Visit note: garden brand, sells online

They want a robotic lawn mower for gardens that already have our boundary wire and charging dock: 30,000 a year.

What they need:
- A cut at least 160 mm wide. The owner sets the height without tools, from 25 mm or lower to 50 mm or higher.
- Slopes of 30 percent.
- A 20 V battery, and one hour's mowing per charge at an average draw of 55 W.
- No more than 600 mm long, 400 wide and 280 high, and 10 kg. One person carries it with one hand.
- It lives outdoors all season and gets hosed down: IP45.
- EN 50636-2-107 applies. It must notice a bump from any side and being lifted. There must be a stop on top that a panicking person hits anywhere and that still works when something in it breaks. The blades stand still within 2 s.

The dock stays as it is: two prongs 32 mm apart on centres, 127 mm above the ground, giving 21 V and up to 3 A. The mower drives onto them nose first.

It travels by parcel, fully assembled, and has to survive an 80 cm drop in its carton. It may then sit in a warehouse over winter, and a flat battery must recover on the dock, because "dead on arrival" is their commonest return. Their returns desk has hand tools only and wants to change the battery and the scuffed outer parts.

We are a garden machinery maker with assembly lines and a test lawn. Our suppliers cover sheet metal, castings, machining, plastics, rubber, springs, wire forming, sintering, electronics, motors and packaging.

---

**What the lawn and the parcel ask**

I design for 8.7 kg, or 85 N. On a 30 percent slope the weight pulls back with 24 N, and grass adds about 15 percent of the weight, so the drive needs some 37 N. Two thirds of the weight should rest on the driven wheels: 28 N each, or 85 N with a factor of three for kerbs. Carrying counts as twice the weight, 170 N.

**Turning at the wire**

1. Two driven wheels at the rear and two free casters at the nose. A steered front axle on the same 253 mm wheelbase, at 45 degrees of lock, still turns about a point 253 mm aside and needs its own motor. Two driven wheels turn the mower on the spot. Two coils on a board ahead of the cutter's axis pick up the boundary wire.

2. Wheels of 200 mm, each on a 42 mm planetary gearmotor rated at 3.5 N m. Together they push 2 × 3.5 / 0.1 = 70 N against the 37 N needed. At 155 degrees per second the mower does 0.27 m/s. The motors are 96.5 mm long and lie on one line with 25 mm between them, so a pair 13 mm longer would collide.

3. A 6000 bearing in each motor mount takes the wheel load. The cleats' middle is 27 mm outside it: 85 × 27 = 2.3 N m, or 23 MPa in the 10 mm shaft.

4. A sintered hexagon, 19 across flats and 17 long, sits between shaft and plastic wheel. At the 8 N m current limit the plastic sees about 11 MPa. Directly on the shaft's flat it would see about 157 MPa.

**Cutting without hurting anyone**

5. Three small swinging blades on a disc, cutting 180 mm. A fixed steel bar of 180 × 45 × 2 weighs 127 g and would carry 18 J into a stone at 3,000 rpm. One blade of 2.5 g carries 0.7 J and folds back. It pulls on its pivot with 0.0025 × 314² × 0.073 = 18 N.

6. A 65 W brushless motor drives the disc directly with 0.2 N m. The blades stay 84 mm inside the mower's sides. A guard moves with them, its rim 4 mm lower except in front, where the grass enters. A rib on each side of the chassis hangs down to height 65 to keep fingers out; at the lowest cut, 31 mm stay open between it and the guard's top, which covers the blades. Through the open front a child's fingers can still reach the blades, so the guard needs a comb there; its gaps have to be tried with probes and on the lawn, as it may flatten the grass and, at the lowest cut, catch on bumps.

7. For height, only the cutter moves, about 0.9 kg, and not the chassis. It hangs by a pin on a helical cam and slides on two 6 mm rods, one in a bore and one in a slot so that their spacing cannot jam it. The cam rises 48 mm per turn, so 300 degrees cover 20 to 60 mm; a screw of 2 mm pitch would need 20 turns. So steep a ramp can run back, so a ball detent holds nine settings.

**Feeling a bump and a lift**

8. A floating shell. Motor current alone cannot tell a bump from a slope, which already takes 37 N, and a front bumper misses the sides. The shell stands on four coil springs, moves 8 mm each way, then meets the chassis lid with ribs. I estimate 15 to 30 N for that travel.

9. Each spring stands on a plunger that rises up to 8 mm when the shell is lifted. Magnets in the front plungers and one under the shell face sensors inside the sealed chassis, so no wire or shaft passes the wall for them.

10. The carrying handle is on the chassis, so it does not load the shell's snap joints. The price is that the plungers do not notice this lift. A gyroscope and the unloaded wheels have to. A slow lift may escape the one and a downhill run looks like the other, so the grip needs a sprung mount with a magnet that a sensor in the tub reads. The hand pulls upward at first and toward the tail once the mower hangs nose down; how the mount gives way to both has to be worked out. The model that follows has neither this mount nor the guard's comb; both must be in before release.

**A stop that works from its corner**

11. The 72 × 38 mm button runs on two posts in acetal sleeves 25 mm long. With friction of 0.2 it would lock only when pressed 25 / (2 × 0.2) = 62 mm off centre; its corner is 38 mm off. At rest it holds two microswitches closed. A press, a broken lead or a missing shell opens their circuit, and hardware shorts the windings of cutter and wheels.

**Keeping water out, letting the desk in**

12. One sealed tub and lid hold the three circuit boards, so the shell need not be tight. A 3.2 mm silicone cord in a 2.5 mm groove is squeezed by 22 percent under 12 screws. O-rings, lip seals and a bellows close the moving places, and a membrane lets the chassis breathe.

13. The battery lies in a pocket that opens downward, behind a gasket of its own. Its terminal block passes the pocket's top without a seal, so this gasket guards the electronics too. Six screws free the cover, a tape pulls the pack out, and it plugs onto blades as it slides in. The shell pulls off its four ball studs, and the stop lead is long enough to be unplugged once the shell is raised.

14. A main switch cuts the supply to everything outside the pack when the mower is off. The dock also feeds the controller, so it can start charging a flat pack. Deeply drained cells can catch fire at the dock's full 3 A, so the charging circuit begins at 4 Ah / 10 h = 0.4 A until the pack reaches 5 × 3 = 15 V: the controller pulses the charging switch, and a choke with a diode evens out the current. A pack still below that after an hour, with a tenth of its charge taken in, has damaged cells and is refused. It charges only from 0 to 45 °C.

**Materials and making at 30,000 a year**

That volume pays for moulds, so walls are mostly 2.5 to 3 mm with about 1 degree of draft.

- ASA, for sun: shell, skirt, surround, hatches, tail strip, dial, button.
- PP-GF30, stiff and indifferent to water: tub, lid, handle, battery cover, guard, cam bridge, bellows clamp, wheels. The tub needs a slide on each side for the wheel drives. The wheel's cleats stand in two staggered rows so that its mould parts between them.
- PA6-GF30, for higher loads: motor mounts, cutter cup, disc, caster forks, plungers.
- Acetal, for sliding and snapping: cam, stop guide, post caps, studs and sockets.
- EPDM and silicone, pressed: bumper, bellows, boots, lid seal, keymat.
- Metal: turned aluminium hub, stamped and hardened blades, headed stainless pins, stamped bronze contacts, coiled springs, pressed and sintered wheel hexagons.
- Circuit boards: etched FR4, with reflowed parts.
- Die cut: foam pads, cover gasket, display window.
- Bought: motors, battery pack, bearings, shaft seals, O-rings, switches, magnets, connectors, screws.

**Leads**

On each board the sockets differ in series or number of ways, so no lead fits a wrong one there; only the two wheel leads match, and their pins do too. Swapped, they reverse straight driving but not turning, as the two motors are mirrored, so the line's final test must include a straight run. The cutter's leads have slack for 40 mm of travel, and the stop lead has a loop for the shell's float.

**Assembly**

1. Press bushes and guide rods into the tub; fit the battery terminal.
2. Build each gearmotor into its mount with bearing and O-ring, fit the lip seal last, and screw the unit in from the side. Fit the casters.
3. Build cutter cup, motor, cam and bridge, and press the bridge onto the rods. From below add bellows, guard, hub and disc.
4. Fit the boards, lay the seal, and screw down the lid with its keypad, contacts and posts.
5. Fit dial, handle, battery and wheels.
6. Build the shell complete, plug in its leads and press it onto the posts.

**Check against the brief**

- Size: met, about 521 × 352 × 244 mm over bumper ribs and button, within 600 × 400 × 280.
- Mass: met by estimate, 8.7 kg of 10.
- Cutting width: met, 180 mm for 160.
- Height: met, 20 to 60 mm by hand for 25 to 50. At 20 the guard's rim is only 16 mm above the ground and will touch bumps; if it catches on the test lawn, the range must start at 25.
- Slope: torque met. Grip to be tested: 37 N on two thirds of the weight needs a friction of about 0.7, which wet grass may not give. So the cleats are only 2 mm wide at the tip, to bite deeper: under 28 N one presses the turf with 28 / (2 × 15.5) = 0.9 MPa, where a tip of 3.6 mm would reach 0.5. A pull test on wet turf has to prove them; they may mark the lawn.
- Battery and run time: met with a 20 V pack (18 V nominal) at 55 W, 18 V × 4 Ah / 55 W = 1.3 h when new. Below 55 / 72 = 76 percent of its capacity the hour is lost; after how many charges, the pack's maker has to say. The real average draw is to be tested.
- IP45: to be tested.
- A season outdoors: to be tested for sun and rust, above all on the zinc-plated wheel hexagons and the bare steel motor shafts in them.
- Blades still in 2 s: to be tested. At a steady 0.2 N m the disc would need about 0.6 s, but shorted windings brake less as it slows, so the run-down has to be worked out from the motor's winding resistance.
- EN 50636-2-107, bump, lift and reach to the blades: not met until the handle has its sensor and the guard its comb; then to be tested, above all the lift by the handle and the guard's front.
- Stop: pressing at the corner met by geometry; the response to each fault to be tested.
- Boundary wire: reception to be tested.
- Dock: position met. The contacts are 32 mm apart and span the 127 mm height. The port is 62 mm wide, which leaves 7 mm beside each prong's centre at full float. The contacts lie 47 mm behind the bumper's front, so the prongs' reach is to be tested; if it is less, the contacts must be longer.
- One-hand carrying: to be tested with gloved hands. 38.5 mm stay free between the grip's top and the chassis. A thick finger of 22 mm in a 3 mm glove needs 22 + 2 × 3 = 28 mm. Four side by side need 112 mm, but the opening is only 100 mm wide and must be widened. In height, a grip 20 mm higher, with 18.5 mm free, would miss it by 9.5. The 10 mm to spare are for the travel of the sprung mount. The grip's underside is 55 mm above the ground, 45 below the axle and 141 behind it. Where a 30 percent slope begins, 100 - 141 × 0.287 - 45 × 0.958 = 16 mm stay free under it.
- Parcel drop: to be tested. At an estimated 70 to 120 N each, four sockets hold a 1.6 kg shell up to somewhere between 18 and 30 g, so the carton, not drawn yet, needs a top pad that presses on the shell.
- Winter storage: the switch is there, and a flat pack starts at 4 Ah / 10 h = 0.4 A instead of the dock's 3 A. Its recovery on the dock and the remaining drain are to be tested.
- Hand tools for battery and outer parts: met with a screwdriver, six screws for the battery, eight for the skirt, seven for the surround and two for the tail strip. The bumper is glued, so it changes with its skirt.
- 30,000 a year: met for moulding. At about a minute a shot, even the four plungers per mower take 2,000 hours on one cavity. Assembly time is still to be worked out for the client's lines. Where the shell's tray meets its stern the wall is 5.4 mm thick and may show a sink mark; it must be thinned before the mould is cut.

design.py (build123d, millimetres) builds the pieces and their assembly, and ends with product, the parts list, where each made piece names the folder of its shop programs. Its other words: bodies: what moves as one, the first standing still; joins: how the copies of a body hold; joints: a tree, each at 0 in the pose drawn; stops: copies that meet at the end of a range; loops: pins that close a linkage; followers: pushed along until they touch; rolls: how it runs on the floor; springs: their two ends; cables: drawn only; order: each copy with the way it comes from, and how far; show: about six seconds of the product at work; along: threaded on before the wire is fixed; yearly: how many are made in a year; spec: the ratings, loads, sizes and flows of such a product; turn: leaves its place by turning; drives: what moves each axis. Part 1 of 4:

FILE: design.py
import functools
import math

from build123d import *


# x is to the mower's right and y forward; the origin lies on the ground under the middle of the axle.
# An outline is a list of corners (x, y, radius); a half outline runs anticlockwise up the right side.
WALL, THIN = 3, 2.5
DRAFT, FINE = 1, 0.6  # degrees: on walls, and on ribs and in bores
SCREW_D, SCREW_L, PILOT, CLEAR, BOSS = 3.9, 13, 3.1, 4.3, 8.4  # housing screws, thread-forming
SMALL_D, SMALL_L, SMALL_PILOT, SMALL_CLEAR, SMALL_BOSS = 2.9, 9.5, 2.3, 3.2, 6.6  # board screws
MAGNET_D, MAGNET_H = 6, 3
TIGHT, GLUE_PLAY = 0.06, 0.1  # of what is pressed or glued into a moulding
LEAD_IN = 0.5
SHUT = 3.2  # degrees: where the halves of a mould shut on each other
CORNER = WALL / 2  # radius in the inside corners of mouldings
GATE_ROOM = 0.5  # a flat or a dimple keeps the stub of a gate off the next piece
SLEEVE_BORE, SLEEVE_D = 4.3, 6  # brass sleeves carry the preload of M4 screws past the plastic

# ---- Skin
AXLE_Z = 100
SIDE_X, SIDE_DRAFT = 174, 1.3  # the flat band round each wheel arch
SKIRT_Z, TAIL_Z = 54, 86  # lower edges
NOSE = [(SIDE_X, 115), (171.5, 160), (167.5, 210), (162, 260), (155, 291), (143, 315), (127, 335), (99, 355), (54, 369), (0, 373)]
FLANK_LEAN = [10, 15, 23, 33, 38, 40, 39, 37, 35, 34]  # inward at each point of NOSE, from the ledge to the height of the roof
LEDGE_Z, LEDGE_H, LEDGE_IN = 105, 9, 7
TAIL = [(152, -125), (130, -135), (95, -142), (50, -144), (0, -144)]
TAIL_CORNER = [(45, -111, 0), (110, -110, 0), (170, -94, 6), (235, -56, 22)]  # height, y of the corner, how far its neighbour comes forward
ROOF = [(-150, 220), (-95, 222), (-40, 223), (15, 223), (65, 221), (117, 218), (167, 212), (217, 204), (257, 195), (290, 185), (316, 175), (339, 164), (360, 148), (376, 127), (388, 100)]
ROOF_CROWN, CROWN_X = 9, 200  # the roof falls so far at that distance from the middle
SHOULDER = [(-130, 150, 35), (-60, 133, 35), (20, 125, 35), (70, 121, 35), (118, 116, 34), (169, 109, 33), (210, 100, 31), (250, 89, 29), (292, 76, 28), (333, 61, 27), (362, 49, 27), (384, 39, 27)]  # y, half width of the deck, slope
STERN_X, STERN_Y, STERN_R, STERN_LEAN = 123, -97.5, 27, 29  # rear edge of the deck
FENDER_Y, FENDER_R = -2, 118
FENDER_FOOT = [(190, 88), (160, 101), (134, 108), (119, 123)]
HAUNCH = [(108, 3), (124, 13), (140, 25), (156, 34), (175, 48)]  # angle from the front, how far the tail's ledge stands outside the fender's circle
HAUNCH_SHARE = [(0, 1), (60, 1), (105, 1), (135, 0.8), (160, 0.3), (182, -0.15)]  # x, share of that
BLENDS = [  # radius, and a point on each crease of the right side: the deck's edge, the root of stern and fenders, the tail's ledge and corners
    (4, [(0, -97, 222), (119, -92, 219), (131, -56, 219), (135, -31, 218), (110, 164, 210)]),
    (8, [(0, -116, 189), (131, -104, 193), (136, -52, 212), (133, 33, 213)]),
    (9, [(0, -142, 161), (173, -108, 116)]),
]
COVES = [(CORNER, [(0, -96, 219), (167, 32, 210), (142, 235, 167)])]  # likewise inside: behind the deck's edge, the arch bands and the shoulders
ARCH_Y, ARCH_Z, ARCH_R, ARCH_FOOT_R = -1, 103, 101, 14
SEAM = [(162, 40), (157.5, 90), (155, 120), (150.5, 155), (143, 193), (131, 235), (114, 283), (95, 328), (74, 347), (40, 353), (0, 354)]  # between shell and skirt
SEAM_END = [(76, 186), (62, 160)]  # y, z: where it crosses the arch band
SEAM_GAP, SEAM_SLANT = 0.5, 42
HUMP = [(-80, 77, 59, 232), (-35, 78, 60, 232), (0, 80, 61, 232), (22, 86, 61, 231.5), (48, 91, 60, 231), (100, 88, 59, 228.5), (145, 80, 57, 224.5), (188, 68, 51, 218.5), (221, 57, 45, 210), (246, 46, 39, 200), (268, 38, 33, 187)]  # y, half width at foot and crease, height of the crease
HUMP_CROWN = 1.5
HUMP_END, HUMP_END_R = -67, 15
HUMP_ROUND = [(217, -0.3), (224, 0.5), (228, 2.4), (231, 5.6), (234.5, 12)]  # the rear hatch rolls off at its end: height, set-back

# ---- Surround, hatches and stop button
SURROUND = [(85, -93, 13), (86, -4, 40), (98, 34, 14), (97, 85, 300), (88, 150, 300), (68, 212, 200), (39, 262, 50), (26, 312, 3)]
FRONT_HATCH = [(58, 74, 12), (89, 96, 4), (82, 138, 200), (72, 175, 4), (51, 186, 6)]
REAR_HATCH = [(43, -46, 2), (43, HUMP_END, 2), (78, HUMP_END, 13), (80, 0, 30), (92, 39, 5), (60, 60.5, 6)]
GAP, HINGE_GAP = 0.8, 2.5
NOTCH_W, NOTCH_L = 28, 11  # finger notch
HINGES = {"front": (196.5, 211), "rear": (71, 224)}  # y, z
ARM_X, ARM_W, ARM_T, TRUNNION_D, TRUNNION_L, CRADLE_T, CRADLE_L = 30, 25, 4.4, 5, 5, 4, 13
HATCH_OPEN, HATCH_STOP, SPUR_L, SPUR_TIP = 93, (-19, -8.6), 24, 2.6
ARM = [(-2.8, 0), (-3.2, -12.4), (-9.2, -9.4), (-12.6, -3.8), (-12.8, 8)]  # inside of the gooseneck, about its hinge
CATCHES = {"front": (50, 104, 219.5), "rear": (57, -48, 223.5)}  # a magnet in the hatch rests on one in the shell
SURROUND_SCREWS = [(0, 302), (33, 226), (-33, 226), (79, 68), (-79, 68), (66, -80), (-66, -80)]
SURROUND_SEAT = 14.5  # below the deck
STOP_Y, STOP_W, STOP_L, STOP_R, STOP_TOP = -70, 72, 38, 7, 243.5
STOP_FLOOR, STOP_TRAVEL, STOP_POST_X, STOP_POST_Z, STOP_POST_D = 222.6, 5, 20, 210.5, 7
STOP_GUIDE_L, STOP_SLEEVE_D, STOP_WASHER = 25, 11.9, (4.3, 20, 1.25)  # ASA in acetal (0.2) locks only 62 off centre; the button's corner is 38 off
STOP_SWITCH, STOP_SWITCH_X, STOP_SWITCH_Z, STOP_PIN_D, STOP_PIN_TRAVEL = (5.3, 13.3, 6.5), 11.3, 212, 2.2, 1.2  # sealed microswitches; each opens after 0.8 of the stroke
STOP_FLUTE, STOP_NOTCH_D = (7, 0.7), 2.4  # at each end of the button: wide and deep
PLINTH_W, PLINTH_Z, COLLAR_Z, PLINTH_LIP = 84, 225.5, 229.5, 1.4
RAIN_X, RAIN_Y, RAIN_Z, RAIN_D, RAIN_HEAD, RAIN_L = 3.7, 285, 185.5, 2, 3.8, 14
RAIN_SOCKET_Z, RAIN_SOCKET_L = 165.5, 11  # the leads pull off when the shell is taken away
WINDOW_Z, DIAL_WINDOW, KEY_WINDOW = 204, 76, (116, 70)  # under the hatches
DRAIN_Y, DRAIN_D = 69, 8  # in the tray, where the sprue is drilled away
BUMP_Y, BUMP_Z = 52, 203  # magnet over the three-axis sensor
FLOAT, BUFFER_Z, BUFFER_T, BUFFER_FOOT = 8, 180, 1.7, 7  # ribs under the shell meet the lid's dome after this much float
BUFFERS = {"front": 8, "rear": 40, "side": (32, 128)}  # their x, x and y

# ---- Skirt, bumper and tail strip
BRACKETS, BRACKET_W, BRACKET_IN, BRACKET_DROP = [0.15, 0.42, 0.6, 0.77], 18, 8, 16  # where along the seam the skirt is screwed on
PORT_W, PORT_Z = 62, 117  # the dock's prongs enter here
BUMPER_T, BUMPER_TOP, TAPE = 2, 103, 0.1
BUMPER_END, BUMPER_SLANT = 160, 35
RIB_Z, RIB_PITCH, RIB_H, RIB_OUT, RIB_SHORT, RIBS = 58.5, 12, 5, 3.2, 9, 4
BUMPER_PEGS, PEG_D, PEG_Z = [(-60, 364), (0, 370), (60, 364)], 5, 76.5
STRIP_TOP = [(155.5, TAIL_Z, 1), (132, 124.5, 9), (94, 125, 2), (80, 146, 9)]  # x, z
STRIP_LOW = [(88, TAIL_Z, 1), (65, 119, 9)]
STRIP_TUCK = [(80, 19), (96, 6), (114, 0.4), (132, -0.4), (152, -0.4)]  # height, how far its face lies inside the tail
STRIP_FOOT, PANEL_DEEP = 89, 0.9
PANELS = [[(18, 123), (46, 123), (46, 141), (18, 141)], [(53, 123), (67, 123), (88, 93), (104, 93), (78, 141), (53, 141)], [(113, 93), (145, 93), (129, 119), (99, 119)]]
MID_PANEL, SIDE_PLATE = (12, 123, 141), [(117, 97), (138, 97), (127, 115), (106, 115)]
STRIP_SCREW, STRIP_TAB, TONGUE = (60, -131, 140.5), 2.8, (113, -133.4, 124, 11)

# ---- Drive wheels; z runs outward along the axle from the rim's face
WHEEL_X, WHEEL_R, RIM_R, WHEEL_W, WHEEL_PART, WHEEL_WALL = 160, 100, 93.5, 34, -18, 3.8
CLEATS, CLEAT_ROOT, CLEAT_TIP, CLEAT_L = 20, 6, 2, 15.5
DISH = [(81, 0), (79.5, -2), (78, -7), (75, -8), (72, -14)]
SPOKE = [(14, 4.5), (86, 10), (86, 23), (14, 14.5)]
SPOKE_ARCH = [(20, -2.5), (52, 1.5), (82, -2)]
SPOKE_DRAFT, WEB_R, WEB_Z, CENTRE_R, NUT_WELL_R, NUT_Z = 7, 33, -8.5, 25, 12, -8
RIM_SEAM_R, RIM_SEAM = 82.8, 0.8  # groove between rim and dish
DRIVER_AF, DRIVER_L, DRIVER_LAND = 19, 17, 0.2  # hexagon driver between shaft and wheel

# ---- Chassis
RIM_Z, TUB_X, TUB_REAR, TUB_FRONT = 128, 110, -116, 305
TUB = [(TUB_X, TUB_REAR, 24), (TUB_X, 262, 30), (78, TUB_FRONT, 24)]
FLOOR_Z, FORE_Z, SHELF_Z, BACK_Y = 64, 104, 110, -92  # undersides
TUB_SIDE = [(-140, SHELF_Z), (BACK_Y - 1, SHELF_Z), (BACK_Y, FLOOR_Z), (8, FLOOR_Z), (28, 84), (29, FORE_Z), (330, FORE_Z)]
TUB_WALL, FLOOR_T, KEEL_T, KEEL_Z, APRON = 3.4, 4, 2.4, 82, (107.6, 42, 205)
FLANGE_W, FLANGE_T, GROOVE_W, GROOVE_H, CORD = 6.5, 5.2, 4.2, 2.5, 3.2  # lid seal
EAR_OUT = 10.5
LID_SCREWS = [(side * x, y) for x, y in [(35, TUB_REAR - EAR_OUT), *((TUB_X + EAR_OUT, y) for y in (-62, 52, 150, 240)), (48, TUB_FRONT + EAR_OUT)] for side in (1, -1)]
LID_CLEAR, LID_PEGS, LID_PEG_D, LID_PEG_L = 4.8, [(side * (TUB_X + EAR_OUT), 122) for side in (1, -1)], 6, 10
NOSE_DECK, MID_DECK, MID_END, DOME_Z = 137, 144, 226, 198
DOME, DOME_FOOT, DOME_DRAFT = [(73, -94, 24), (73, 170, 30)], 139, 5
GUSSET, GUSSET_YS = (32, 46), range(-28, 141, 24)  # between dome and deck: length, height and places
BAY_Y, BAY_Z, PACK, PAD_T = -56, 138, (96, 40, 70), 3  # battery bay; pack of ten 18650 cells
COVER, COVER_SCREWS, GASKET_T, SQUEEZE, PAD_RIB = (136, 73), [(60, 17), (0, 30)], 3, 1 / 3, 1.8
COVER_R, GASKET_HOLE, GASKET_WINDOW = 8, 7, (PACK[0] + 5, PACK[1] + 5, 4)
PAD, PAD_HOLE = (PACK[0] - 10, PACK[1] - 2, 3), 18
PACK_KEY, PACK_TAPE = (3.4, 3.5), (14, 0.5, 30)  # a rib at one end of the bay, wide and deep; the pack's pull tape
TERMINAL_X, TERMINAL_Z, TERMINAL, TERMINAL_EAR, TERMINAL_T = 30, 147, (18, 12), 14, 2.5  # the pack plugs onto this block as it slides in
TAB, TAB_PITCH, TAB_Z = (0.8, 6), 5, 131.5  # its three blades
GROMMET_D, GROMMET_LIP, GROMMET_BARB, GROMMET_GRIP, RAIN_WIRE, RAIN_GROMMET_Y, VENT = 12, 2, 0.9, 0.5, 1.6, 262, (40, 205)
JACK_Y, JACK_THREAD, JACK_FLANGE, JACK_FACE, JACK_TAIL, JACK_PLUG = -104, 10, 13, 3, 12, (9.6, 12, 21)  # M8 socket of the stop lead on the lid's tail; its plug's diameter, height and reach
HANDLE_Z, HANDLE_TOP, HANDLE_ROUND = 55, 71.5, 2.5  # room for gloved fingers under the shelf
HANDLE = [(61, -141, 14), (71, BACK_Y - 1.3, 1)]
HANDLE_HOLE = [(50, -129, 5), (50, -70, 1)]
TOWER = [(50.5, -121, 3), (63.5, -121, 3), (70, BACK_Y - 1.6, 1), (50.5, BACK_Y - 1.6, 1)]
HANDLE_SCREWS = [(57.8, -110.7), (60.5, -100.7)]

# ---- Wheel drives; z runs outward along the axle from the middle
GEAR_D, GEAR_L, MOTOR_L, FACE_X = 42, 64.5, 32, 109  # 42 mm planetary gearmotor
GEAR_PILOT, GEAR_PILOT_H, GEAR_PCD, SHAFT_D, SHAFT_FLAT, SHAFT_END = 26, 2, 35, 10, 9, 161.5  # its face: four M4
BEARING_X, BEARING_W, BEARING_RACE, SEAL_D, SEAL_W = 111.2, 8, 15.1, 22, 7  # bearing 6000 and lip seal
MOUNT_X, MOUNT_D, MOUNT_CORD, MOUNT_R, MOUNT_ANGLES = 119, 48, 2, 32, (20, 140, 260)
GLAND_W, GLAND_H, GLAND_LEAD, GLAND_ANGLE, GLAND_COLLAR = 2.6, 1.6, 1.5, 18, 1  # room of the mount's O-ring; a collar pushes it past the lead-in (ISO 3601-2)

# ---- Cutter, as set to a height of 55
CUT_Y, CUT_Z, CUT_LOW, CUT_HIGH, CUT_R = 122, 55, 20, 60, 90
BLADE_L, BLADE_W, BLADE_T, BLADE_R, BLADE_HOLE, BLADE_BEVEL, BLADE_LAND = 35, 18, 0.6, 64, 7.1, 15, 0.1
BLADE_SHOULDER, BLADE_SOCKET = 1.2, (2.5, 1.5)  # the socket across flats and deep
INSERT_D, INSERT_L, INSERT_FLANGE = 6.3, 7, (8, 1)  # set from above and flush below: the screw's shoulder clamps on brass, and the flange keeps it in
INSERT_HOLE = 5.8  # as moulded; the insert's knurl is melted into its wall
BLADE_SCREW = [(0, 2.2), (3.6, 2.2), (5, 1), (5, 0), (3.4, 0), (3.4, -BLADE_SHOULDER), (2, -BLADE_SHOULDER), (2, -7.2), (0, -7.2)]  # M4 with a shoulder
DISC_R, DISC_Z, HUB_PCD, HUB_D, HUB_FLANGE, HUB_T, HUB_TOP, HUB_BREAK, HUB_PLAY = 73, 56, 29, 20, 40, 5, 71, 0.4, 0.06
GUARD_R, GUARD_LOW, MOUTH_Y, LOCK_R, GUARD_SPRUE = 98, 51, 48, 60, (0, 17, 0)  # its rim reaches 4 below the blades
CUP_Z, CUP_TOP, CUP_D, CUP_EAR = 70, 181, 68, 28
CUTTER_D, CUTTER_L, CUTTER_PCD, CUTTER_JOURNAL, CUTTER_SHAFT, CUTTER_FLAT = 57, 46, 38, 10, 8, 7  # brushless motor
ROD_X, ROD_D, ROD_BORE, ROD_SLOT, ROD_L, ROD_Z = 48, 6, 6.2, 7.6, 85, 108.5  # the cup runs in one bore and one slot
THROAT_D, BELLOWS_GAP = 76, 0.8  # the tub's opening; the room for the bellows' lip
BELLOWS_T, FOLD_IN, FOLD_OUT = 1, 36.5, 50
BEAD_RS, BEAD_W, BEAD_H, BEAD_GROOVE, BEAD_ROOM = (28.6, 53.8), 2.4, 2.9, 3.6, 2.2
CLAMP_IN, CLAMP_OUT, CLAMP_H, CLAMP_SCREW_R = 51.6, 57, 7, 61.5  # the ring that holds the upper bead passes over the folds
CAM_Z, CAM_R, CAM_T, CAM_LEAD, CAM_LOW, PIN_D, PIN_L, PIN_SEAT = 130, 22, 3.4, 48, 136, 6, 22, 9
SPINDLE_D, SPINDLE_FLAT, SPINDLE_TOP, SPINDLE_CORD, NECK_Z = 12, 4.5, 212, 2, 193  # one flat, so far from the axis
BRIDGE, BRIDGE_RIM, SPINDLE_CLIP = [(0, -17, 30), (54, -6.5, 5), (54, 6.5, 5), (0, 17, 30)], 7, (24, 0.4)  # on top of the rods; the cam hangs in it until the dial is on
DIAL_D, DIAL_Z, DIAL_TOP, DIAL_WEB, DETENT_R, STEP = 54, 201, 217, 2.2, 24.5, 5  # one click for each 5 of height

# ---- Casters, shell posts, keypad, contacts and boards
CASTER_X, CASTER_Y, CASTER_R, CASTER_W, TRAIL = 68, 275, 35, 24, 22
STEM_D, STEM_Z, STEM_TOP, FORK_TOP, CROWN_Z, FORK_GAP, TOWER_Z, TOWER_TOP = 8, 72, 112.5, 86, 74, 29, 89, 108.5
AXLE_D, AXLE_BORE, AXLE_L, FORK_W, STEM_CORD = 6, 6.3, 41, 37, 1.2
STEM_COLLAR, STEM_GROOVE, AXLE_HEAD, AXLE_GROOVE, CLIP_T = 13, 6, 10, 4, 0.7  # DIN 6799 clips
POST_X, POST_YS, BALL_Z, BALL_D = 89, (195, -55), 186, 10
COIL_Z, COIL_L, COIL_D, COIL_WIRE, COIL_TURNS, BOOT_D, BOOT_GRIP = 150, 26, 12, 2, 9, 14, 0.06
BOOT_T, BOOT_FOLDS, BOOT_IN, BOOT_OUT = 0.9, 5, 8.5, 12.5  # deep, soft folds: the weight of the nose stretches them when the shell is lifted there
BOOT_BEAD, BOOT_LEDGE = (2.4, 2), 0.8  # a bead at each end, wide and high; the upper lies on the stud's flange and the lower behind the cap's collar, each by so much
BOOT_SEAT, BOOT_COLLAR, SEAT_GRIP = 18, 1, 0.04  # on the cap: the seat's diameter, the collar's height, and the bead's stretch there
BREATHER = (1.5, 0.6)  # a channel in the cap lets air pass under the bead: wide and deep
SPIGOT_L, RIDGE_H, RIDGE_W = 6.5, 0.6, 0.35  # the spring screws onto a spigot at each end; height and crest of the thread
WELL_D, WELL_Z, PLUNGER_D, PLUNGER_HEEL, LIFT, CAP_SCREW = 19, 121, 10.4, 0.6, 8, 17
CAP_RING, CAP_CORD = 22, 1.5  # O-ring under each post's cap
SOCKET_Z, SOCKET_TOP, SOCKET_WALL, SOCKET_CATCH, SOCKET_SLIT, SOCKET_SCREW = 182, 193.5, 1.8, 0.5, 0.8, 11.5
SOCKET_TURN = 65  # degrees: the ears of the rear sockets stay clear of the lid's dome over the whole float
KEYS, KEY_PITCH, KEY_Y, KEY_D, DISPLAY, DISPLAY_Y, WINDOW_T = 6, 17, -18, 12, (53, 22), 14, 1
SWITCH_H, KEY_BEAD = 5.1, 0.9
WINDOW, KEYMAT = (DISPLAY[0] + 8, DISPLAY[1] + 8, 5), (KEYS * KEY_PITCH + 4, KEY_D + 9)
CONTACT_X, CONTACT_Y, CONTACT_W, CONTACT_T, CONTACT_L, CONTACT_DROP = 16, 288, 14, 1, 42, 18
CONTACT_TAIL, CONTACT_BEND, CONTACT_HOLE, CONTACT_CORD = 9, 3, 4.3, 1.5
BOARD_T, POWER_PIN_HOLE = 1.6, 1.7
MAIN_Z, MAIN_HOLES = 123, [(74, -31), (-74, -31), (74, 70), (-74, 70), (0, 44)]
MAIN = [(24, -8, 2), (24, -26, 2), (62, -26, 2), (62, -37, 2), (82, -37, 3), (82, 78, 3)]
FRONT_Z, FRONT_HOLES, FRONT = 111, [(70, 187), (-70, 187), (70, 228), (-70, 228), (0, 207)], [(100, 180, 3), (100, 235, 3)]
KEY_Z, KEY_HOLES, KEY_BOARD = 186, [(0, -34), (50, -40), (-50, -40), (50, 4), (-50, 4), (50, 56), (-50, 56)], [(58, -56, 12), (58, 64, 3)]
# Sockets: x, y, series and ways. On one board, only the two wheels' are alike, and these have the same pin-out
PLUGS = {"left": (-46, 17, "XH", 8), "right": (46, 17, "XH", 8), "cutter": (27, 69, "VH", 3), "halls": (-22, 69, "XH", 5),
         "keypad": (-13.3, 17, "XH", 9), "front": (-49.2, 69, "XH", 7), "battery": (46, -18, "VH", 4), "charge": (56, 69, "VH", 2)}  # on the main board
FRONT_PLUGS, KEY_PLUGS = {"main": (-41.2, 190, "XH", 7), "rain": (0, 228, "XH", 2)}, {"keys": (-13.25, 40, "XH", 9), "stop": (14, -46, "XH", 5)}
HEADERS = {"XH": (2.5, 4.9, 5.8, 7), "VH": (3.96, 3.9, 8.5, 9.4)}  # JST: pitch, length beyond the pins' span, width, height

COVER_Z = FLOOR_Z - GASKET_T * (1 - SQUEEZE)
BLADE_TIP = CUT_R - BLADE_R - 0.4
HUB_Z = DISC_Z + WALL
HUB_L = HUB_TOP - HUB_Z
CASTER_HUB = FORK_GAP / 2 - 0.4
DRIVER_X = WHEEL_X + NUT_Z - WALL - DRIVER_L
CAM_TURN = 360 * (CUT_Z - CUT_LOW) / CAM_LEAD  # how far the dial stands from its lowest setting
CAM_SWEEP = 360 * (CUT_HIGH - CUT_LOW) / CAM_LEAD
PIN_Z = CAM_LOW + CUT_Z - CUT_LOW + PIN_D / 2 * math.hypot(1, CAM_LEAD / (2 * math.pi * (CAM_R - CAM_T)))
CLIP_GAP, STEM_CLIP_Z, AXLE_CLIP_Z = CLIP_T + 0.05, TOWER_TOP + 1.2, FORK_W + 0.5
CAP_TOP, STUD_Z = COIL_Z - 0.3, COIL_Z + COIL_L
SPIGOT_CORE, SPIGOT_PITCH = COIL_D - 2 * COIL_WIRE, (COIL_L - 2 * COIL_WIRE) / COIL_TURNS  # the thread has the spring's bore at its root, and its pitch
SPIGOT_D = SPIGOT_CORE + 2 * RIDGE_H
SPINDLE_FIT = SPINDLE_D + 0.55
BRIDGE_Z = CUP_TOP + CUT_HIGH - CUT_Z
THROAT_Z = BALL_Z - math.sqrt((BALL_D / 2 + 0.05) ** 2 - (BALL_D / 2 - SOCKET_CATCH) ** 2)  # of a post's socket
LIFT_SPRING, STOP_SPRING = (16.2, 0.8, MID_DECK - WELL_Z - WALL), (14.6, 1, round(STOP_TOP - THIN - STOP_FLOOR, 1))  # outside, wire, fitted length
POSTS = [(side * POST_X, y) for y in POST_YS for side in (-1, 1)]
SOCKET_TURNS = [0, 0, -SOCKET_TURN, SOCKET_TURN]
CUT, KEEP = Mode.SUBTRACT, Mode.INTERSECT
UP = (Align.CENTER, Align.CENTER, Align.MIN)
DOWN = (Align.CENTER, Align.CENTER, Align.MAX)


# ---- Sketches and drafted features
def tan(degrees):
    return math.tan(math.radians(degrees))


def polar(r, degrees, at=(0, 0)):
    return at[0] + r * math.cos(math.radians(degrees)), at[1] + r * math.sin(math.radians(degrees))


def both(half):
    """Half a line or outline, with its mirror image."""
    return [*half, *((-p[0], *p[1:]) for p in half[::-1] if p[0])]


def pair(x, *rest):
    return [(x, *rest), (-x, *rest)]


def oblong(w, l, r, at=(0, 0)):
    return [(at[0] + a * w / 2, at[1] + b * l / 2, r) for a, b in ((1, -1), (1, 1), (-1, 1), (-1, -1))]


def outline(corners, grow=0, z=0):
    """A polygon with rounded corners, grown by so much all round."""
    points = [Vector(c[0], c[1], z) for c in corners]
    turn = math.copysign(1, sum(a.cross(b).Z for a, b in zip(points, points[1:] + points[:1])))
    ends = []
    for k, (corner, p) in enumerate(zip(corners, points)):
        a, b = (p - points[k - 1]).normalized(), (points[(k + 1) % len(points)] - p).normalized()
        bend = math.atan2(a.cross(b).Z, a.dot(b))
        out = (a + b).cross(Vector(0, 0, turn)).normalized()
        p += out * (grow / math.cos(bend / 2))
        r = max(corner[2] + grow * math.copysign(1, bend * turn), 0.3) if len(corner) > 2 else 0
        reach, sag = r * abs(math.tan(bend / 2)), r * (1 / math.cos(bend / 2) - 1)
        ends.append((p - a * reach, p - out * sag * math.copysign(1, bend * turn), p + b * reach) if r else (p,))
    edges = []
    for here, after in zip(ends, ends[1:] + ends[:1]):
        if len(here) > 1:
            edges.append(Edge.make_three_point_arc(*here))
        edges.append(Edge.make_line(here[-1], after[0]))
    return Wire(edges)


def block(corners, z0, z1, draft=DRAFT, grow=0):
    """An outline drawn from z0 to z1, narrowing on its way by the draft."""
    return Solid.make_loft([outline(corners, grow, z0), outline(corners, grow - abs(z1 - z0) * tan(draft), z1)], ruled=True)


def peg(d, z0, z1, draft=FINE):
    """A round boss or core pin, d across at z0, narrowing toward z1 by the draft."""
    plane = Plane((0, 0, z0), x_dir=(0.6, 0.8, 0), z_dir=(0, 0, math.copysign(1, z1 - z0)))
    length = abs(z1 - z0)
    return Solid.make_cone(d / 2, d / 2 - length * tan(draft), length, plane) if draft else Solid.make_cylinder(d / 2, length, plane)


def across(corners, x0, x1):
    """An outline of (y, z), drawn along x."""
    return Solid.extrude(Face(Plane.YZ.offset(x0) * outline(corners)), (x1 - x0, 0, 0))


def turned(corners):
    """An outline of (radius, z), revolved about z."""
    return Solid.revolve(Face(Plane.XZ * outline(corners)), 360, Axis.Z)


def rounded(body, end, r=CORNER):
    """A body with the edges at its foot (0) or its top (-1) rounded."""
    return body.fillet(r, body.edges().group_by(Axis.Z)[end])


def rooted(d, z0, z1, draft=FINE, r=CORNER):
    """A boss that stands on a wall at z0, with a round root."""
    way, foot = math.copysign(1, z1 - z0), d / 2 + r + 0.2
    return turned([(0, z0 - way), (foot, z0 - way), (foot, z0), (d / 2, z0, r), (d / 2 - abs(z1 - z0) * tan(draft), z1), (0, z1)])


def root_edges(face):
    """Where walls and bosses stand on a face."""
    return [edge for wire in face.inner_wires() for edge in wire.edges()]


def level_face(body, z):
    return body.faces().filter_by(Plane.XY).filter_by_position(Axis.Z, z - 0.01, z + 0.01).sort_by(SortBy.AREA)[-1]


def pilot(z, way, deep=SCREW_L - 1.5, d=PILOT):
    """The cored hole of a thread-forming screw, from z upward (1) or downward (-1), with its lead-in."""
    return turned([(0, z - way), (d * 0.66, z - way), (d * 0.66, z), (d / 2, z + way * d * 0.25), (d / 2 - deep * tan(FINE), z + way * deep), (0, z + way * deep)])


def screw_boss(d, high, hole=PILOT):
    """A boss that hangs from a wall, cored all the way up to it."""
    return peg(d, 0, high, -FINE) - pilot(0, 1, high + 1, hole)


def funnel(d, z, way, size=LEAD_IN):
    """The lead-in of a bore that runs from z upward (1) or downward (-1)."""
    return peg(d + 2 * size + 0.2, z - way * 0.1, z + way * (size + 0.3), 45)


def groove(r, wide, z, way):
    """A ring groove about radius r with its floor at z, open upward (1) or downward (-1)."""
    return peg(2 * r + wide, z, z + 3 * way, -DRAFT) - peg(2 * r - wide, z, z + 3 * way, DRAFT)


def moved(points, by):
    """The points of a smooth line, each moved to the line's left."""
    by, out = by if isinstance(by, list) else [by] * len(points), []
    for k, p in enumerate(map(Vector, points)):
        near = list(map(Vector, points[max(k - 1, 0):k + 2]))
        way = sum(((b - a) / (b - a).length ** 2 for a, b in zip(near, near[1:])), Vector()).normalized()
        out.append((p.X - way.Y * by[k], p.Y + way.X * by[k]))
    return out


def spline(points, like=None):
    """Splines that are lofted together share the parameters of one set of points."""
    like, steps = like or points, [0]
    for a, b in zip(like, like[1:]):
        steps.append(steps[-1] + math.dist(a, b))
    return Edge.make_spline([Vector(p) for p in points], parameters=steps)


def closed(*edges, through=()):
    """Edges joined in turn by straight lines; the last returns to the first through further points."""
    out = []
    for edge, after in zip(edges, [*edges[1:], edges[0]]):
        way = [edge @ 1, *(map(Vector, through) if after is edges[0] else ()), after @ 0]
        out += [edge, *(Edge.make_line(a, b) for a, b in zip(way, way[1:]) if (a - b).length > 1e-6)]
    return Wire(out)


def level(points, z):
    return [(x, y, z) for x, y in points]


def between(rows, at, column):
    """A table's value between two of its rows."""
    a, b = next(((a, b) for a, b in zip(rows, rows[1:]) if at <= b[0]), rows[-2:])
    return a[column] + (b[column] - a[column]) * (at - a[0]) / (b[0] - a[0])


# ---- The skin. Each body lies so far inside the outer surface as its inset says.
@functools.cache
def roof_z(y, x=0):
    line, low, high = spline(ROOF), 0.0, 1.0
    while high - low > 1e-7:
        mid = (low + high) / 2
        low, high = (mid, high) if (line @ mid).X < y else (low, mid)
    return (line @ low).Y - ROOF_CROWN * (x / CROWN_X) ** 2


def top_z(x, y):
    """Height of the deck or, beside it, of the shoulder."""
    half = between(SHOULDER, y, 1)
    return min(roof_z(y, x), roof_z(y, half) - (abs(x) - half) * tan(between(SHOULDER, y, 2)))


def nose_line(z, inset):
    inset += (z - SKIRT_Z) * tan(SIDE_DRAFT)
    points = moved(both(NOSE), inset)
    points[0], points[-1] = pair(SIDE_X - inset, NOSE[0][1])
    return spline(level(points, z), both(NOSE))


def tail_line(z, inset, corner_y=TAIL_CORNER[1][1], forward=0):
    inset += (z - SKIRT_Z) * tan(SIDE_DRAFT)
    half = [(SIDE_X, corner_y), (TAIL[0][0], TAIL[0][1] + forward), (TAIL[1][0], TAIL[1][1] + forward / 3), *TAIL[2:]]
    points = moved(both(half)[::-1], inset)
    points[-1], points[0] = pair(SIDE_X - inset, corner_y + inset / 2)
    return spline(level(points, z), both([(SIDE_X, TAIL_CORNER[1][1]), *TAIL]))


@functools.cache
def plan_body(inset):
    """The upright walls: skirt, arch bands and tail."""
    return Solid.make_loft([closed(nose_line(z - inset, inset), tail_line(z - inset, inset, y, forward)) for z, y, forward in TAIL_CORNER])


@functools.cache
def roof_body(inset):
    line = moved(ROOF, -inset)
    profiles = [(x, [(x, y, z - ROOF_CROWN * (x / CROWN_X) ** 2) for y, z in line]) for x in (-CROWN_X, 0, CROWN_X)]
    return Solid.make_loft([closed(spline(points, ROOF), through=[(x, 400, 20), (x, -150, 20)]) for x, points in profiles])


@functools.cache
def shoulder_body(inset):
    def height(k, x):
        y, half, slope = SHOULDER[k]
        return roof_z(y, half) - (x - half) * tan(slope)

    sections = []
    for k, (y, half, slope) in enumerate(SHOULDER):
        a, b = max(k - 1, 0), min(k + 1, len(SHOULDER) - 1)
        fall = (height(b, half + 20) - height(a, half + 20)) / (SHOULDER[b][0] - SHOULDER[a][0])
        drop = inset * math.hypot(1, tan(slope), fall)
        right = [(195, -20), (195, height(k, 195) - drop), (half - 30, height(k, half - 30) - drop)]
        sections.append(Wire.make_polygon([(x, y, z) for x, z in both(right)]))
    return Solid.make_loft(sections)


@functools.cache
def stern_body(inset):
    """The steep faces round the rear of the deck."""
    rings = []
    for z in (150, 240):
        grow = (roof_z(STERN_Y) - z) * tan(STERN_LEAN) - inset / math.cos(math.radians(STERN_LEAN))
        rings.append(outline(both([(STERN_X + grow, STERN_Y - grow, STERN_R + grow * 0.7), (STERN_X + 80 + grow, 450)]), z=z))
    return Solid.make_loft(rings, ruled=True).fuse(block(oblong(420, 330, 1, (0, 225)), 20, 170, 0))


@functools.cache
def flank_body(inset):
    """The hollow flanks and the ledge under them."""
    line = both([(SIDE_X + 2, 40), *NOSE])
    lean = [FLANK_LEAN[0], *FLANK_LEAN, *FLANK_LEAN[-2::-1], FLANK_LEAN[0]]
    above = LEDGE_IN + inset * 1.03
    rows = [(30, -4), (LEDGE_Z - 8 - inset * 1.5, -4), (LEDGE_Z + LEDGE_H - inset * 0.3, above), (236, [above + v for v in lean])]
    rings = []
    for z, by in rows:
        points = level(moved(line, by), z)
        rings.append(closed(spline(points, line), through=[(points[-1][0], -145, z), (points[0][0], -145, z)]))
    return Solid.make_loft(rings, ruled=True)


@functools.cache
def haunch_body(inset):
    """Both fenders, and the ledge that joins them round the tail."""
    def line(share):
        arc = [(angle, 0) for angle in range(26, 91, 16)] + HAUNCH
        return [*FENDER_FOOT, *(polar(FENDER_R + more * share, angle, (FENDER_Y, AXLE_Z)) for angle, more in arc)]

    sections = []
    for x, share in both(HAUNCH_SHARE[::-1]):
        points = [(x, y, z) for y, z in moved(line(share), inset * (1 + 0.12 * (0 < share < 1)))]
        sections.append(closed(spline(points, line(0.5)), through=[(x, points[-1][1] - 4, 25), (x, points[0][1], 25)]))
    return Solid.make_loft(sections)


@functools.cache
def skin(inset=0):
    with BuildPart() as body:
        add(flank_body(inset))
        for limit in (roof_body, shoulder_body, stern_body):
            add(limit(inset), mode=KEEP)
        add(haunch_body(inset))
        add(plan_body(inset), mode=KEEP)
    return body.part


@functools.cache
def blended_skin(inset=0):
    with BuildPart() as body:
        add(skin(inset))
        for radius, creases in COVES if inset else BLENDS:
            fillet([body.edges().sort_by(lambda edge: (edge @ 0.5 - Vector(at)).length)[0] for at in both(creases)], radius)
    return body.part


@functools.cache
def hump_body(inset):
    """The raised middle that carries both hatches."""
    sections = []
    for y, foot, crease, top in HUMP:
        slope = max((top - roof_z(y, foot)) / (foot - crease), 0.3)
        drop, side_drop = inset * 1.03, inset * math.hypot(1.03, slope)
        corner, run = crease - (side_drop - drop) / slope, 26 / (slope + 0.2)
        low = top - drop - run * slope
        crown = Edge.make_three_point_arc((corner, y, top - drop), (0, y, top - drop + HUMP_CROWN), (-corner, y, top - drop))
        sections.append(closed(crown, through=[(-corner - run, y, low), (-corner - run, y, 150), (corner + run, y, 150), (corner + run, y, low)]))
    return Solid.make_loft(sections)


@functools.cache
def underside():
    """All that lies under the lower edges and in the wheel arches."""
    ends = [polar(ARCH_R, angle, (ARCH_Y, ARCH_Z)) for angle in (SHUT, 180 - SHUT)]
    front, rear = (y + way * (z - foot) * tan(SHUT) for (y, z), way, foot in zip(ends, (1, -1), (SKIRT_Z, TAIL_Z)))
    with BuildPart() as room:
        with BuildSketch(Plane.YZ) as side:
            with BuildLine():
                arch = ThreePointArc(ends[0], (ARCH_Y, ARCH_Z + ARCH_R), ends[1])
                Polyline(arch @ 1, (rear, TAIL_Z), (-250, TAIL_Z), (-250, -50), (480, -50), (480, SKIRT_Z), (front, SKIRT_Z), arch @ 0)
            make_face()
            for corner, r in (((front, SKIRT_Z), ARCH_FOOT_R), ((rear, TAIL_Z), 5)):
                fillet(side.vertices().sort_by_distance(corner)[0], r)
        extrude(amount=260, both=True)
    return room.part


def along_y(shape):
    """Turns what was drawn from (x, z) outlines, with its z running to the rear."""
    return Plane.XZ * shape


def strip_notch():
    x, z, _ = STRIP_TOP[0]
    return along_y(block(both([(x + 6, z - 10), *STRIP_TOP[1:]]), 108, 250, 0))


@functools.cache
def skirt_side(gap):
    """What belongs to the skirt: beyond the slanted seam, ahead of where it crosses the arch bands."""
    line, rings = both(SEAM), []
    for z, held in ((10, 132), (132, 132), (196, 196), (260, 196)):
        points = level(moved(line, [(top_z(x, y) - held) * tan(SEAM_SLANT) - gap for x, y in line]), z)
        rings.append(closed(spline(points, line), through=[(-270, 40, z), (-270, 490, z), (270, 490, z), (270, 40, z)]))
    (y1, z1), (y0, z0) = SEAM_END
    return Solid.make_loft(rings, ruled=True) & across([(y0 + gap, 20), (470, 20), (470, 250), (y1 + gap + 6, 250), (y1 + gap, z1), (y0 + gap, z0)], -250, 250)


def brackets():
    """Where the skirt's brackets meet the shell's bosses, with x pointing outward."""
    line, places = spline(SEAM), []
    for along in BRACKETS:
        at, out = line @ along, (line % along).cross(Vector(0, 0, 1))
        seat = at - out * BRACKET_IN + Vector(0, 0, round(top_z(at.X, at.Y)) - BRACKET_DROP)
        places += [Plane((side * seat.X, seat.Y, seat.Z), (side * out.X, out.Y, 0), (0, 0, 1)).location for side in (1, -1)]
    return places


def surround_seats():
    return [(x, y, round(roof_z(y, x)) - SURROUND_SEAT) for x, y in SURROUND_SCREWS]


def magnet_pocket(way):
    return peg(MAGNET_D + GLUE_PLAY, -way * 0.5, way * MAGNET_H, 0)


# ---- The floating shell
def tray_windows():
    """Through the shell's tray: dial and keypad, then stop button, rain electrodes and hinge arms."""
    wells = [oblong(DIAL_WINDOW, DIAL_WINDOW, DIAL_WINDOW / 2 - 1, (0, CUT_Y)), oblong(*KEY_WINDOW, 10)]
    slots = [oblong(2 * STOP_POST_X + STOP_WASHER[1] + 3, STOP_WASHER[1] + 3, 6, (0, STOP_Y)), oblong(19, 12, 4, (0, RAIN_Y))]
    slots += [oblong(ARM_W + 1, 32.6, 1, (x, y - 2.3)) for y, _ in HINGES.values() for x in (ARM_X, -ARM_X)]
    return wells, slots


def cradles():
    return [(x, y, z) for y, z in HINGES.values() for x, in pair(ARM_X + ARM_W / 2 + 0.8 + CRADLE_T / 2)]


def catches():
    return [place for catch in CATCHES.values() for place in pair(*catch)]


def tray_recess(grow=0):
    return block(both(SURROUND), 160, 240, -FINE / 2, 0.2 + grow) - roof_body(THIN)


def socket_screws():
    return [polar(aside, turn, post) for post, turn in zip(POSTS, SOCKET_TURNS) for aside, in pair(SOCKET_SCREW)]


def buffers():
    """Ribs that end the shell's float edge-on against the walls of the lid's dome, each with a lead-in at its foot."""
    (side, rear, _), (_, front, _) = DOME

    def rib(reach):
        edge = [(FLOAT - (z - DOME_FOOT) * tan(DOME_DRAFT), z) for z in (BUFFER_Z + 3, 230)]
        foot = edge[0][0] + 2
        return across([*edge, (edge[1][0] + reach, 230), (foot + BUFFER_FOOT, BUFFER_Z), (foot, BUFFER_Z)], -3, 3) & block(oblong(BUFFER_T, 200, 0.3), BUFFER_Z - 1, 231, -FINE)

    return [*(Pos(x, front) * rib(70) for x, in pair(BUFFERS["front"])), *(Location((x, rear), 180) * rib(70) for x, in pair(BUFFERS["rear"])),
            *(Location((way * side, y), -way * 90) * rib(22) for way in (1, -1) for y in BUFFERS["side"])]


def make_upper_shell():
    wells, slots = tray_windows()
    half, rear, corner = SURROUND[0]
    with BuildPart() as under:  # what hangs from the inside
        with Locations(*brackets()):
            add(screw_boss(BOSS, 30))
        with Locations(*pair(*STRIP_SCREW)):
            add(screw_boss(BOSS - 0.4, 45))
        with Locations(*POSTS):  # a tube centres each socket and rests on its ball
            seat = BALL_Z + BALL_D / 2 * math.cos(math.radians(30)) + 0.05
            add(peg(BALL_D - 0.2, seat, 230, -FINE) - peg(BALL_D / 2, seat - 0.5, 231))
        with Locations(*[(x, y, SOCKET_TOP) for x, y in socket_screws()]):
            add(screw_boss(SMALL_BOSS, 32, SMALL_PILOT))
        add(buffers())
        add(skin(WALL / 2), mode=KEEP)
    with BuildPart() as pad:  # the tray under the surround
        add(block(both([(half, rear - THIN, corner), *SURROUND[1:]]), 160, 240, -FINE / 2, WALL - 0.1))  # it runs into the stern's wall, and leaves no notch
        add(roof_body(THIN + 2.8), mode=CUT)
        for well in wells:
            add(block(well, WINDOW_Z, 235, -3, THIN))
        with Locations(*surround_seats()):
            add(peg(BOSS + 5.6, -THIN, SURROUND_SEAT + 5, -2))
        roots = root_edges(max(pad.faces(), key=lambda face: len(face.inner_wires())))
        fillet([edge for edge in roots if edge.center().Y < RAIN_Y - BOSS], CORNER)  # round the wells and the paired seats
        with Locations((0, BUMP_Y, BUMP_Z)):
            add(peg(MAGNET_D + 3.6, 0, 25, -FINE))
    with BuildPart() as room:
        add(blended_skin(WALL) - pad.part)
        fillet(room.edges().sort_by(lambda edge: (edge @ 0.5 - Vector(0, rear, roof_z(rear) - 2 * WALL)).length)[0], CORNER)  # between tray and stern
    with BuildPart() as fittings:  # on the tray
        r = TRUNNION_D / 2 + 0.2
        notch = across([(-r, -r, r - 0.1), (r, -r, r - 0.1), (r + 0.1, 4), (-r - 0.1, 4)], -CRADLE_T, CRADLE_T)
        for x, y, z in cradles():  # each trunnion lies in a fork
            add(Pos(x, y, z) * (block(oblong(CRADLE_T, CRADLE_L, 0.6), roof_z(y, x) - THIN - 1.5 - z, 1.2) - notch))
        for y, z in HINGES.values():  # the bars that stop the hatches, each between two ribs
            bar = y + HATCH_STOP[0] - 1.2
            under_tray = across([(bar - 3, z - 16), (bar + 29, z - 16), *((at, roof_z(at) - THIN - 2) for at in (bar + 29, bar - 3))], -60, 60)
            for x, in pair(ARM_X):
                add(block(oblong(ARM_W + 4, 2.4, 0.3, (x, bar)), z + HATCH_STOP[1], roof_z(bar) - THIN - 1.5, -FINE))
                add([block(oblong(2, 30, 0.3, (x + aside, bar + 13)), z - 15, z, -FINE) & under_tray for aside, in pair(ARM_W / 2 + 2.1)])
        add([Pos(x, y) * peg(MAGNET_D + 3.6, z, roof_z(y, x) - THIN - 1.5, -DRAFT) for x, y, z in catches()])
    with BuildPart() as shell:
        add(blended_skin())
        add(room.part, mode=CUT)
        add(skirt_side(-SEAM_GAP / 2), mode=CUT)
        add([underside(), strip_notch()], mode=CUT)
        add(under.part)
        add(tray_recess(), mode=CUT)
        add(fittings.part)
        add([
            *(block(well, WINDOW_Z - 1, 235, -3) for well in wells),
            *(block(slot, 170, 235, -FINE / 2, -0.2) for slot in slots),
            *(Pos(seat) * peg(BOSS + 0.6, 0, SURROUND_SEAT + 6, -2).fuse(peg(CLEAR, 1, -THIN - 1)) for seat in surround_seats()),
            *(Pos(catch) * magnet_pocket(-1) for catch in catches()),
            Pos(0, BUMP_Y, BUMP_Z) * magnet_pocket(1).fuse(peg(MAGNET_D - 1.4, 1, 13)),
            Pos(0, DRAIN_Y) * peg(DRAIN_D, 210, 222, 0),
        ], mode=CUT)
    return shell.part


def bracket_pocket():
    return block(oblong(13, BRACKET_W - 2 * THIN, 3), 0, 30, -2)

def charging_port():
    return block(oblong(PORT_W, 70, 3, (0, 360)), PORT_Z, 170, -3)


def bumper_peg(d, y0, y1):
    return along_y(peg(d, -y0, -y1, 0))


def make_skirt():
    with BuildPart() as lugs:
        with Locations(*brackets()):
            add(block(oblong(18, BRACKET_W, 5), -THIN, 30, -2))
    with BuildPart() as skirt:
        add(skin())
        add(blended_skin(WALL) - lugs.part, mode=CUT)
        add(skirt_side(SEAM_GAP / 2), mode=KEEP)
        add(underside(), mode=CUT)
        add(charging_port(), mode=CUT)
        with Locations(*brackets()):
            add((bracket_pocket() - skirt_side(2)).fuse(peg(BOSS + 1, 0, 12, -2), peg(CLEAR, 1, -THIN - 1)), mode=CUT)
        with Locations(*[(x, y, PEG_Z) for x, y in BUMPER_PEGS]):
            add(bumper_peg(PEG_D + 0.2, -8, 10), mode=CUT)
    return skirt.part


def nose_band(*rows):
    """A solid of the nose's plan through rows of (height, how far outside the skirt)."""
    return Solid.make_loft([closed(nose_line(z, -out)) for z, out in rows], ruled=True)


def bumper_limit(short):
    low = SKIRT_Z - 10
    return across([(BUMPER_END + short - 10 * tan(BUMPER_SLANT), low), (400, low), (400, 120), (BUMPER_END + short + (120 - SKIRT_Z) * tan(BUMPER_SLANT), 120)], -200, 200)


def make_bumper():
    face = TAPE + BUMPER_T
    with BuildPart() as ribs:
        for z in (RIB_Z + k * RIB_PITCH for k in range(RIBS)):
            add(nose_band((z - RIB_H / 2 - 1, face - 1), (z - RIB_H / 2, face + RIB_OUT), (z + RIB_H / 2 - 0.6, face + RIB_OUT), (z + RIB_H / 2 + 1.8, face - 1)))
        add(bumper_limit(RIB_SHORT), mode=KEEP)
    with BuildPart() as bumper:
        add(nose_band((SKIRT_Z - 1, face), (BUMPER_TOP - 1.2, face), (BUMPER_TOP, face - 1.2)))
        add(bumper_limit(0), mode=KEEP)
        add(ribs.part)
        add(nose_band((SKIRT_Z - 5, TAPE), (BUMPER_TOP + 5, TAPE)).fuse(block(oblong(200, 200, 1, (0, 100)), 40, 120, 0)), mode=CUT)
        with Locations(*[(x, y, PEG_Z) for x, y in BUMPER_PEGS]):
            add(bumper_peg(PEG_D, -3.5, 4), mode=Mode.ADD)
    return bumper.part


@functools.cache
def strip_body(inset):
    rings = [tail_line(z, tuck + inset * (1.2 if tuck > 1 else 1)) for z, tuck in STRIP_TUCK]
    return Solid.make_loft([closed(line, through=[((line @ end).X, -60 + inset, (line @ end).Z) for end in (1, 0)]) for line in rings])


def strip_outline():
    x, z, _ = STRIP_TOP[0]
    lift = STRIP_FOOT - z
    right = [STRIP_LOW[1], (STRIP_LOW[0][0] - lift * 0.7, STRIP_FOOT, 1), (x - lift * 0.6, STRIP_FOOT, 1), *STRIP_TOP[1:]]
    return both(right)


def on_tongue(side):
    x, y, z, angle = TONGUE
    return Location((side * x, y, z), side * angle)


def make_tail_strip():
    half, low, high = MID_PANEL
    panels = [both([(half, low), (half, high)]), *PANELS, *([(-x, z) for x, z in panel] for panel in PANELS)]
    limit = along_y(block(strip_outline(), 95, 150, FINE, 0.1))
    with BuildPart() as hollows:
        add([along_y(block(panel, 100, 150, 0)) for panel in panels])
        add([along_y(block([(side * x, z) for x, z in SIDE_PLATE], 99, 151, 0)) for side in (1, -1)], mode=CUT)
        add(strip_body(PANEL_DEEP), mode=CUT)
    with BuildPart() as strip:
        add(strip_body(0))
        add(limit, mode=KEEP)
        add(strip_body(WALL), mode=CUT)
        add(hollows.part, mode=CUT)
        x, y, z = STRIP_SCREW
        for side in (1, -1):  # two screwed tabs, and two tongues behind the shell's wall
            add(along_y(block(oblong(14, STRIP_TAB + 0.1, 0.5, (side * x, z - STRIP_TAB / 2)), 140.2, -y - 6, FINE)))
            with Locations((side * x, y, z)):
                add(block([(-CLEAR / 2, -CLEAR / 2, 2), (CLEAR / 2, -CLEAR / 2, 2), (CLEAR / 2 + 0.2, 8), (-CLEAR / 2 - 0.2, 8)], 1, -4, 0), mode=CUT)
            foot, blade = (on_tongue(side) * across([(rear, -3), (1.8, -3), (1.8, top), (rear, top)], -12, 12) for rear, top in ((-2.6, 2), (0, 5)))
            add((foot & limit).fuse(blade) & along_y(block(oblong(17, 30, 0.3, (side * TONGUE[0], TONGUE[2])), 140, 125, FINE)))
    return strip.part


def hump_end(inset):
    foot = HUMP[0][1]
    corners = both([(foot + 2, HUMP_END, HUMP_END_R), (foot + 36, 20, 30), (foot + 36, 300, 30)])
    return Solid.make_loft([outline(corners, -back, z) for back, z in moved([row[::-1] for row in HUMP_ROUND], -inset)])


def hatch_opening(corners):
    """The hatch's outline with the wider gap along its hinged front edge."""
    more = HINGE_GAP - GAP
    return both([*corners[:-2], *((x, y + more * share, r) for (x, y, r), share in zip(corners[-2:], (0.8, 1)))])


def hump_limit(inset):
    """The part of the hump that belongs to the surround."""
    return hump_body(inset) & block(oblong(300, 300, 1, (0, 160)), 140 + inset, 250, 0)


def make_surround():
    with BuildPart() as under:  # screw bosses, and the ribs that close the hinge forks
        with Locations(*surround_seats()):
            add(screw_boss(BOSS - 0.4, 32))
        with Locations(*[(x, y - 1, z + TRUNNION_D / 2 + 0.3) for x, y, z in cradles()]):
            add(block(oblong(2.4, 6, 0.5), 0, 10, -DRAFT))
        with Locations((0, RAIN_Y, RAIN_Z)):
            add(block(oblong(2 * RAIN_X + 6, 6, 2.8), -8, 5, -DRAFT))
        with Locations((0, STOP_Y)):  # the guide's screw boss, and a rib that holds both switches down
            add([peg(BOSS - 0.2, STOP_POST_Z + THIN, 225, -FINE), block(oblong(2 * STOP_SWITCH_X + 3, 1.8, 0.3), STOP_SWITCH_Z + STOP_SWITCH[2], 225, -FINE)])
    with BuildPart() as surround:
        add(roof_body(0))
        add(hump_limit(0))
        add(block(both(SURROUND), 160, 240, -FINE / 2, -0.6), mode=KEEP)
        add(roof_body(THIN).fuse(hump_limit(THIN)) - under.part, mode=CUT)
        add(block(oblong(PLINTH_W, STOP_L + 6.4, 1, (0, STOP_Y)), STOP_FLOOR - 1.6, PLINTH_Z, 3))
        add([block(oblong(PLINTH_LIP, STOP_L + 5, 0.4, (x, STOP_Y)), PLINTH_Z - 0.5, PLINTH_Z + PLINTH_LIP, 3) for x, in pair(PLINTH_W / 2 - PLINTH_LIP / 2 - 0.4)])
        add(block(oblong(STOP_W, STOP_L, STOP_R, (0, STOP_Y)), STOP_FLOOR - 1, COLLAR_Z, 2, 2.9))
        add(rounded(block(oblong(STOP_W, STOP_L, STOP_R, (0, STOP_Y)), STOP_FLOOR, 235, -DRAFT, 0.5), 0, 0.6), mode=CUT)
        add([block(hatch_opening(hatch), 195, 240, -FINE, GAP - 0.3) for hatch in (FRONT_HATCH, REAR_HATCH)], mode=CUT)
        with Locations(*pair(STOP_POST_X, STOP_Y)):
            add(peg(STOP_SLEEVE_D + 0.1, STOP_POST_Z, 226, 0), mode=CUT)
        with Locations((0, STOP_Y)):
            add(peg(BOSS, STOP_FLOOR - 0.5, STOP_FLOOR + 4))
            add(pilot(STOP_POST_Z + THIN, 1), mode=CUT)
        with Locations(*pair(RAIN_X, RAIN_Y, RAIN_Z)):
            add(block(oblong(RAIN_HEAD + 0.8, RAIN_HEAD + 0.8, 1.8), 0, 3, -3), mode=CUT)
            add(peg(RAIN_D + GLUE_PLAY, 0.3, -9, 0), mode=CUT)
    return surround.part


def arm_width(x, y, z, width=ARM_W, draft=SHUT):
    """A hinge arm or its rib narrows downward, for draft; its width holds at the hinge."""
    return block(oblong(width - 0.15, 130, 0.3, (x, y)), z + 16, z - SPUR_L, draft, 16 * tan(draft))


def spur():
    """About its hinge, with the hatch shut: from the notch beside the arm round the tip to the root. Its underside is radial."""
    angle = math.degrees(math.atan2(HATCH_STOP[1], HATCH_STOP[0])) + HATCH_OPEN
    notch, tip = ARM[0][0] + ARM_T, polar(SPUR_L, angle)
    return [(notch, notch * tan(angle), 0.6), tip, polar(SPUR_TIP, angle + 90, tip), (ARM_T + 1, 0)]


def hatch(corners, which, outer, inner):
    y, z = HINGES[which]
    with BuildPart() as under:
        with Locations(*pair(*CATCHES[which])):
            add(peg(MAGNET_D + 3.6, 0, 15, -DRAFT))
        heel = y + ARM[-1][0] - ARM_T / 2
        rib = across([(heel, z), (heel, z + 16), (heel - 42, z + 16), (heel - 42, between(HUMP, heel - 42, 3) - 0.5)], -ARM_X - ARM_W, ARM_X + ARM_W)
        add([rib & arm_width(side * (ARM_X + way * ARM_W / 3), y, z, 1.8, FINE) for side in (1, -1) for way in (1, -1)])
    with BuildPart() as lid:
        add(outer)
        add(block(both(corners), 195, 240, -FINE, -0.3), mode=KEEP)
        add(roof_body(THIN - 0.8), mode=CUT)
        add(inner - under.part, mode=CUT)
        for x in (ARM_X, -ARM_X):
            riser = y + ARM[-1][0]
            inside = [*((y + a, z + b) for a, b in ARM[:-1]), (riser, between(HUMP, riser, 3) - 0.4)]
            outside = [(p.X, p.Y, ARM_T if k == 1 else 0) for k, p in enumerate(offset_line(inside, -ARM_T))]
            forward = [(y + a, z + b, *r) for a, b, *r in spur()]
            add(across([*inside, *(p if p[2] else p[:2] for p in outside[:0:-1]), *forward], x - ARM_W, x + ARM_W) & arm_width(x, y, z))
            add(across([(riser + 0.1, z + 1), (y - 5, z + 1), (y - 5, z + 16), (riser - 0.2, z + 16)], x - ARM_W / 2 - 0.5, x + ARM_W / 2 + 0.5), mode=CUT)
            with Locations(Location((x, y, z), (0, math.copysign(90, x), 0))):
                add(peg(TRUNNION_D, 0.6 - ARM_W / 2, ARM_W / 2 + TRUNNION_L, 0))
        with Locations(*pair(*CATCHES[which])):
            add(magnet_pocket(1).fuse(peg(MAGNET_D - 1.4, 1, 6)), mode=CUT)
    return lid.part


def finger_notch():
    return block(oblong(NOTCH_W, 2 * NOTCH_L, NOTCH_L - 0.5, (0, FRONT_HATCH[0][1])), 222, 240, -DRAFT)


def make_front_hatch():
    with BuildPart() as lid:
        add(hatch(FRONT_HATCH, "front", hump_body(0), hump_body(THIN)))
        add(finger_notch(), mode=CUT)
    return lid.part


def make_rear_hatch():
    rim = block(both([*REAR_HATCH[2:4], (104, 39, 5), (104, 90, 5)]), 195, 240, FINE, -1.9)  # keeps the rear corners at full wall
    return hatch(REAR_HATCH, "rear", hump_body(0) & hump_end(0), hump_body(THIN) & hump_end(THIN) & rim)


def stop_notches():
    low = STOP_FLOOR + STOP_TRAVEL
    notch = across(oblong(STOP_NOTCH_D, 2 * STOP_NOTCH_D, STOP_NOTCH_D / 2 - 0.1, (0, low + 1)), -THIN - 1, THIN + 1) & block(oblong(12, STOP_NOTCH_D - 0.05, 0.3), low - 1, low + 5)
    return [Pos(x, 0) * notch for x, in pair(STOP_W / 2)]


def make_stop_button():
    low = STOP_FLOOR + STOP_TRAVEL
    with BuildPart() as button:
        add(block(oblong(STOP_W, STOP_L, STOP_R), low, STOP_TOP, 1.5))
        fillet(button.edges().group_by(Axis.Z)[-1], 1.5)
        add(rounded(block(oblong(STOP_W, STOP_L, STOP_R), low - 1, STOP_TOP - THIN, 1.5, -THIN), -1, THIN / 2), mode=CUT)
        wide, deep = STOP_FLUTE
        with Locations(*pair(STOP_W / 2, 0)):  # a flute at each end, with a notch at its foot
            add(block(oblong(2 * deep, wide, 0.5), low - 1, STOP_TOP + 1, -1.5), mode=CUT)
        add(stop_notches(), mode=CUT)
        with Locations(*pair(STOP_POST_X, 0)):  # guide posts
            add(rooted(STOP_POST_D + 2 * (STOP_TOP - THIN - STOP_POST_Z) * tan(FINE), STOP_TOP - THIN, STOP_POST_Z, r=0.8))
            add(pilot(STOP_POST_Z, 1, STOP_TOP - THIN - STOP_POST_Z), mode=CUT)
    return button.part
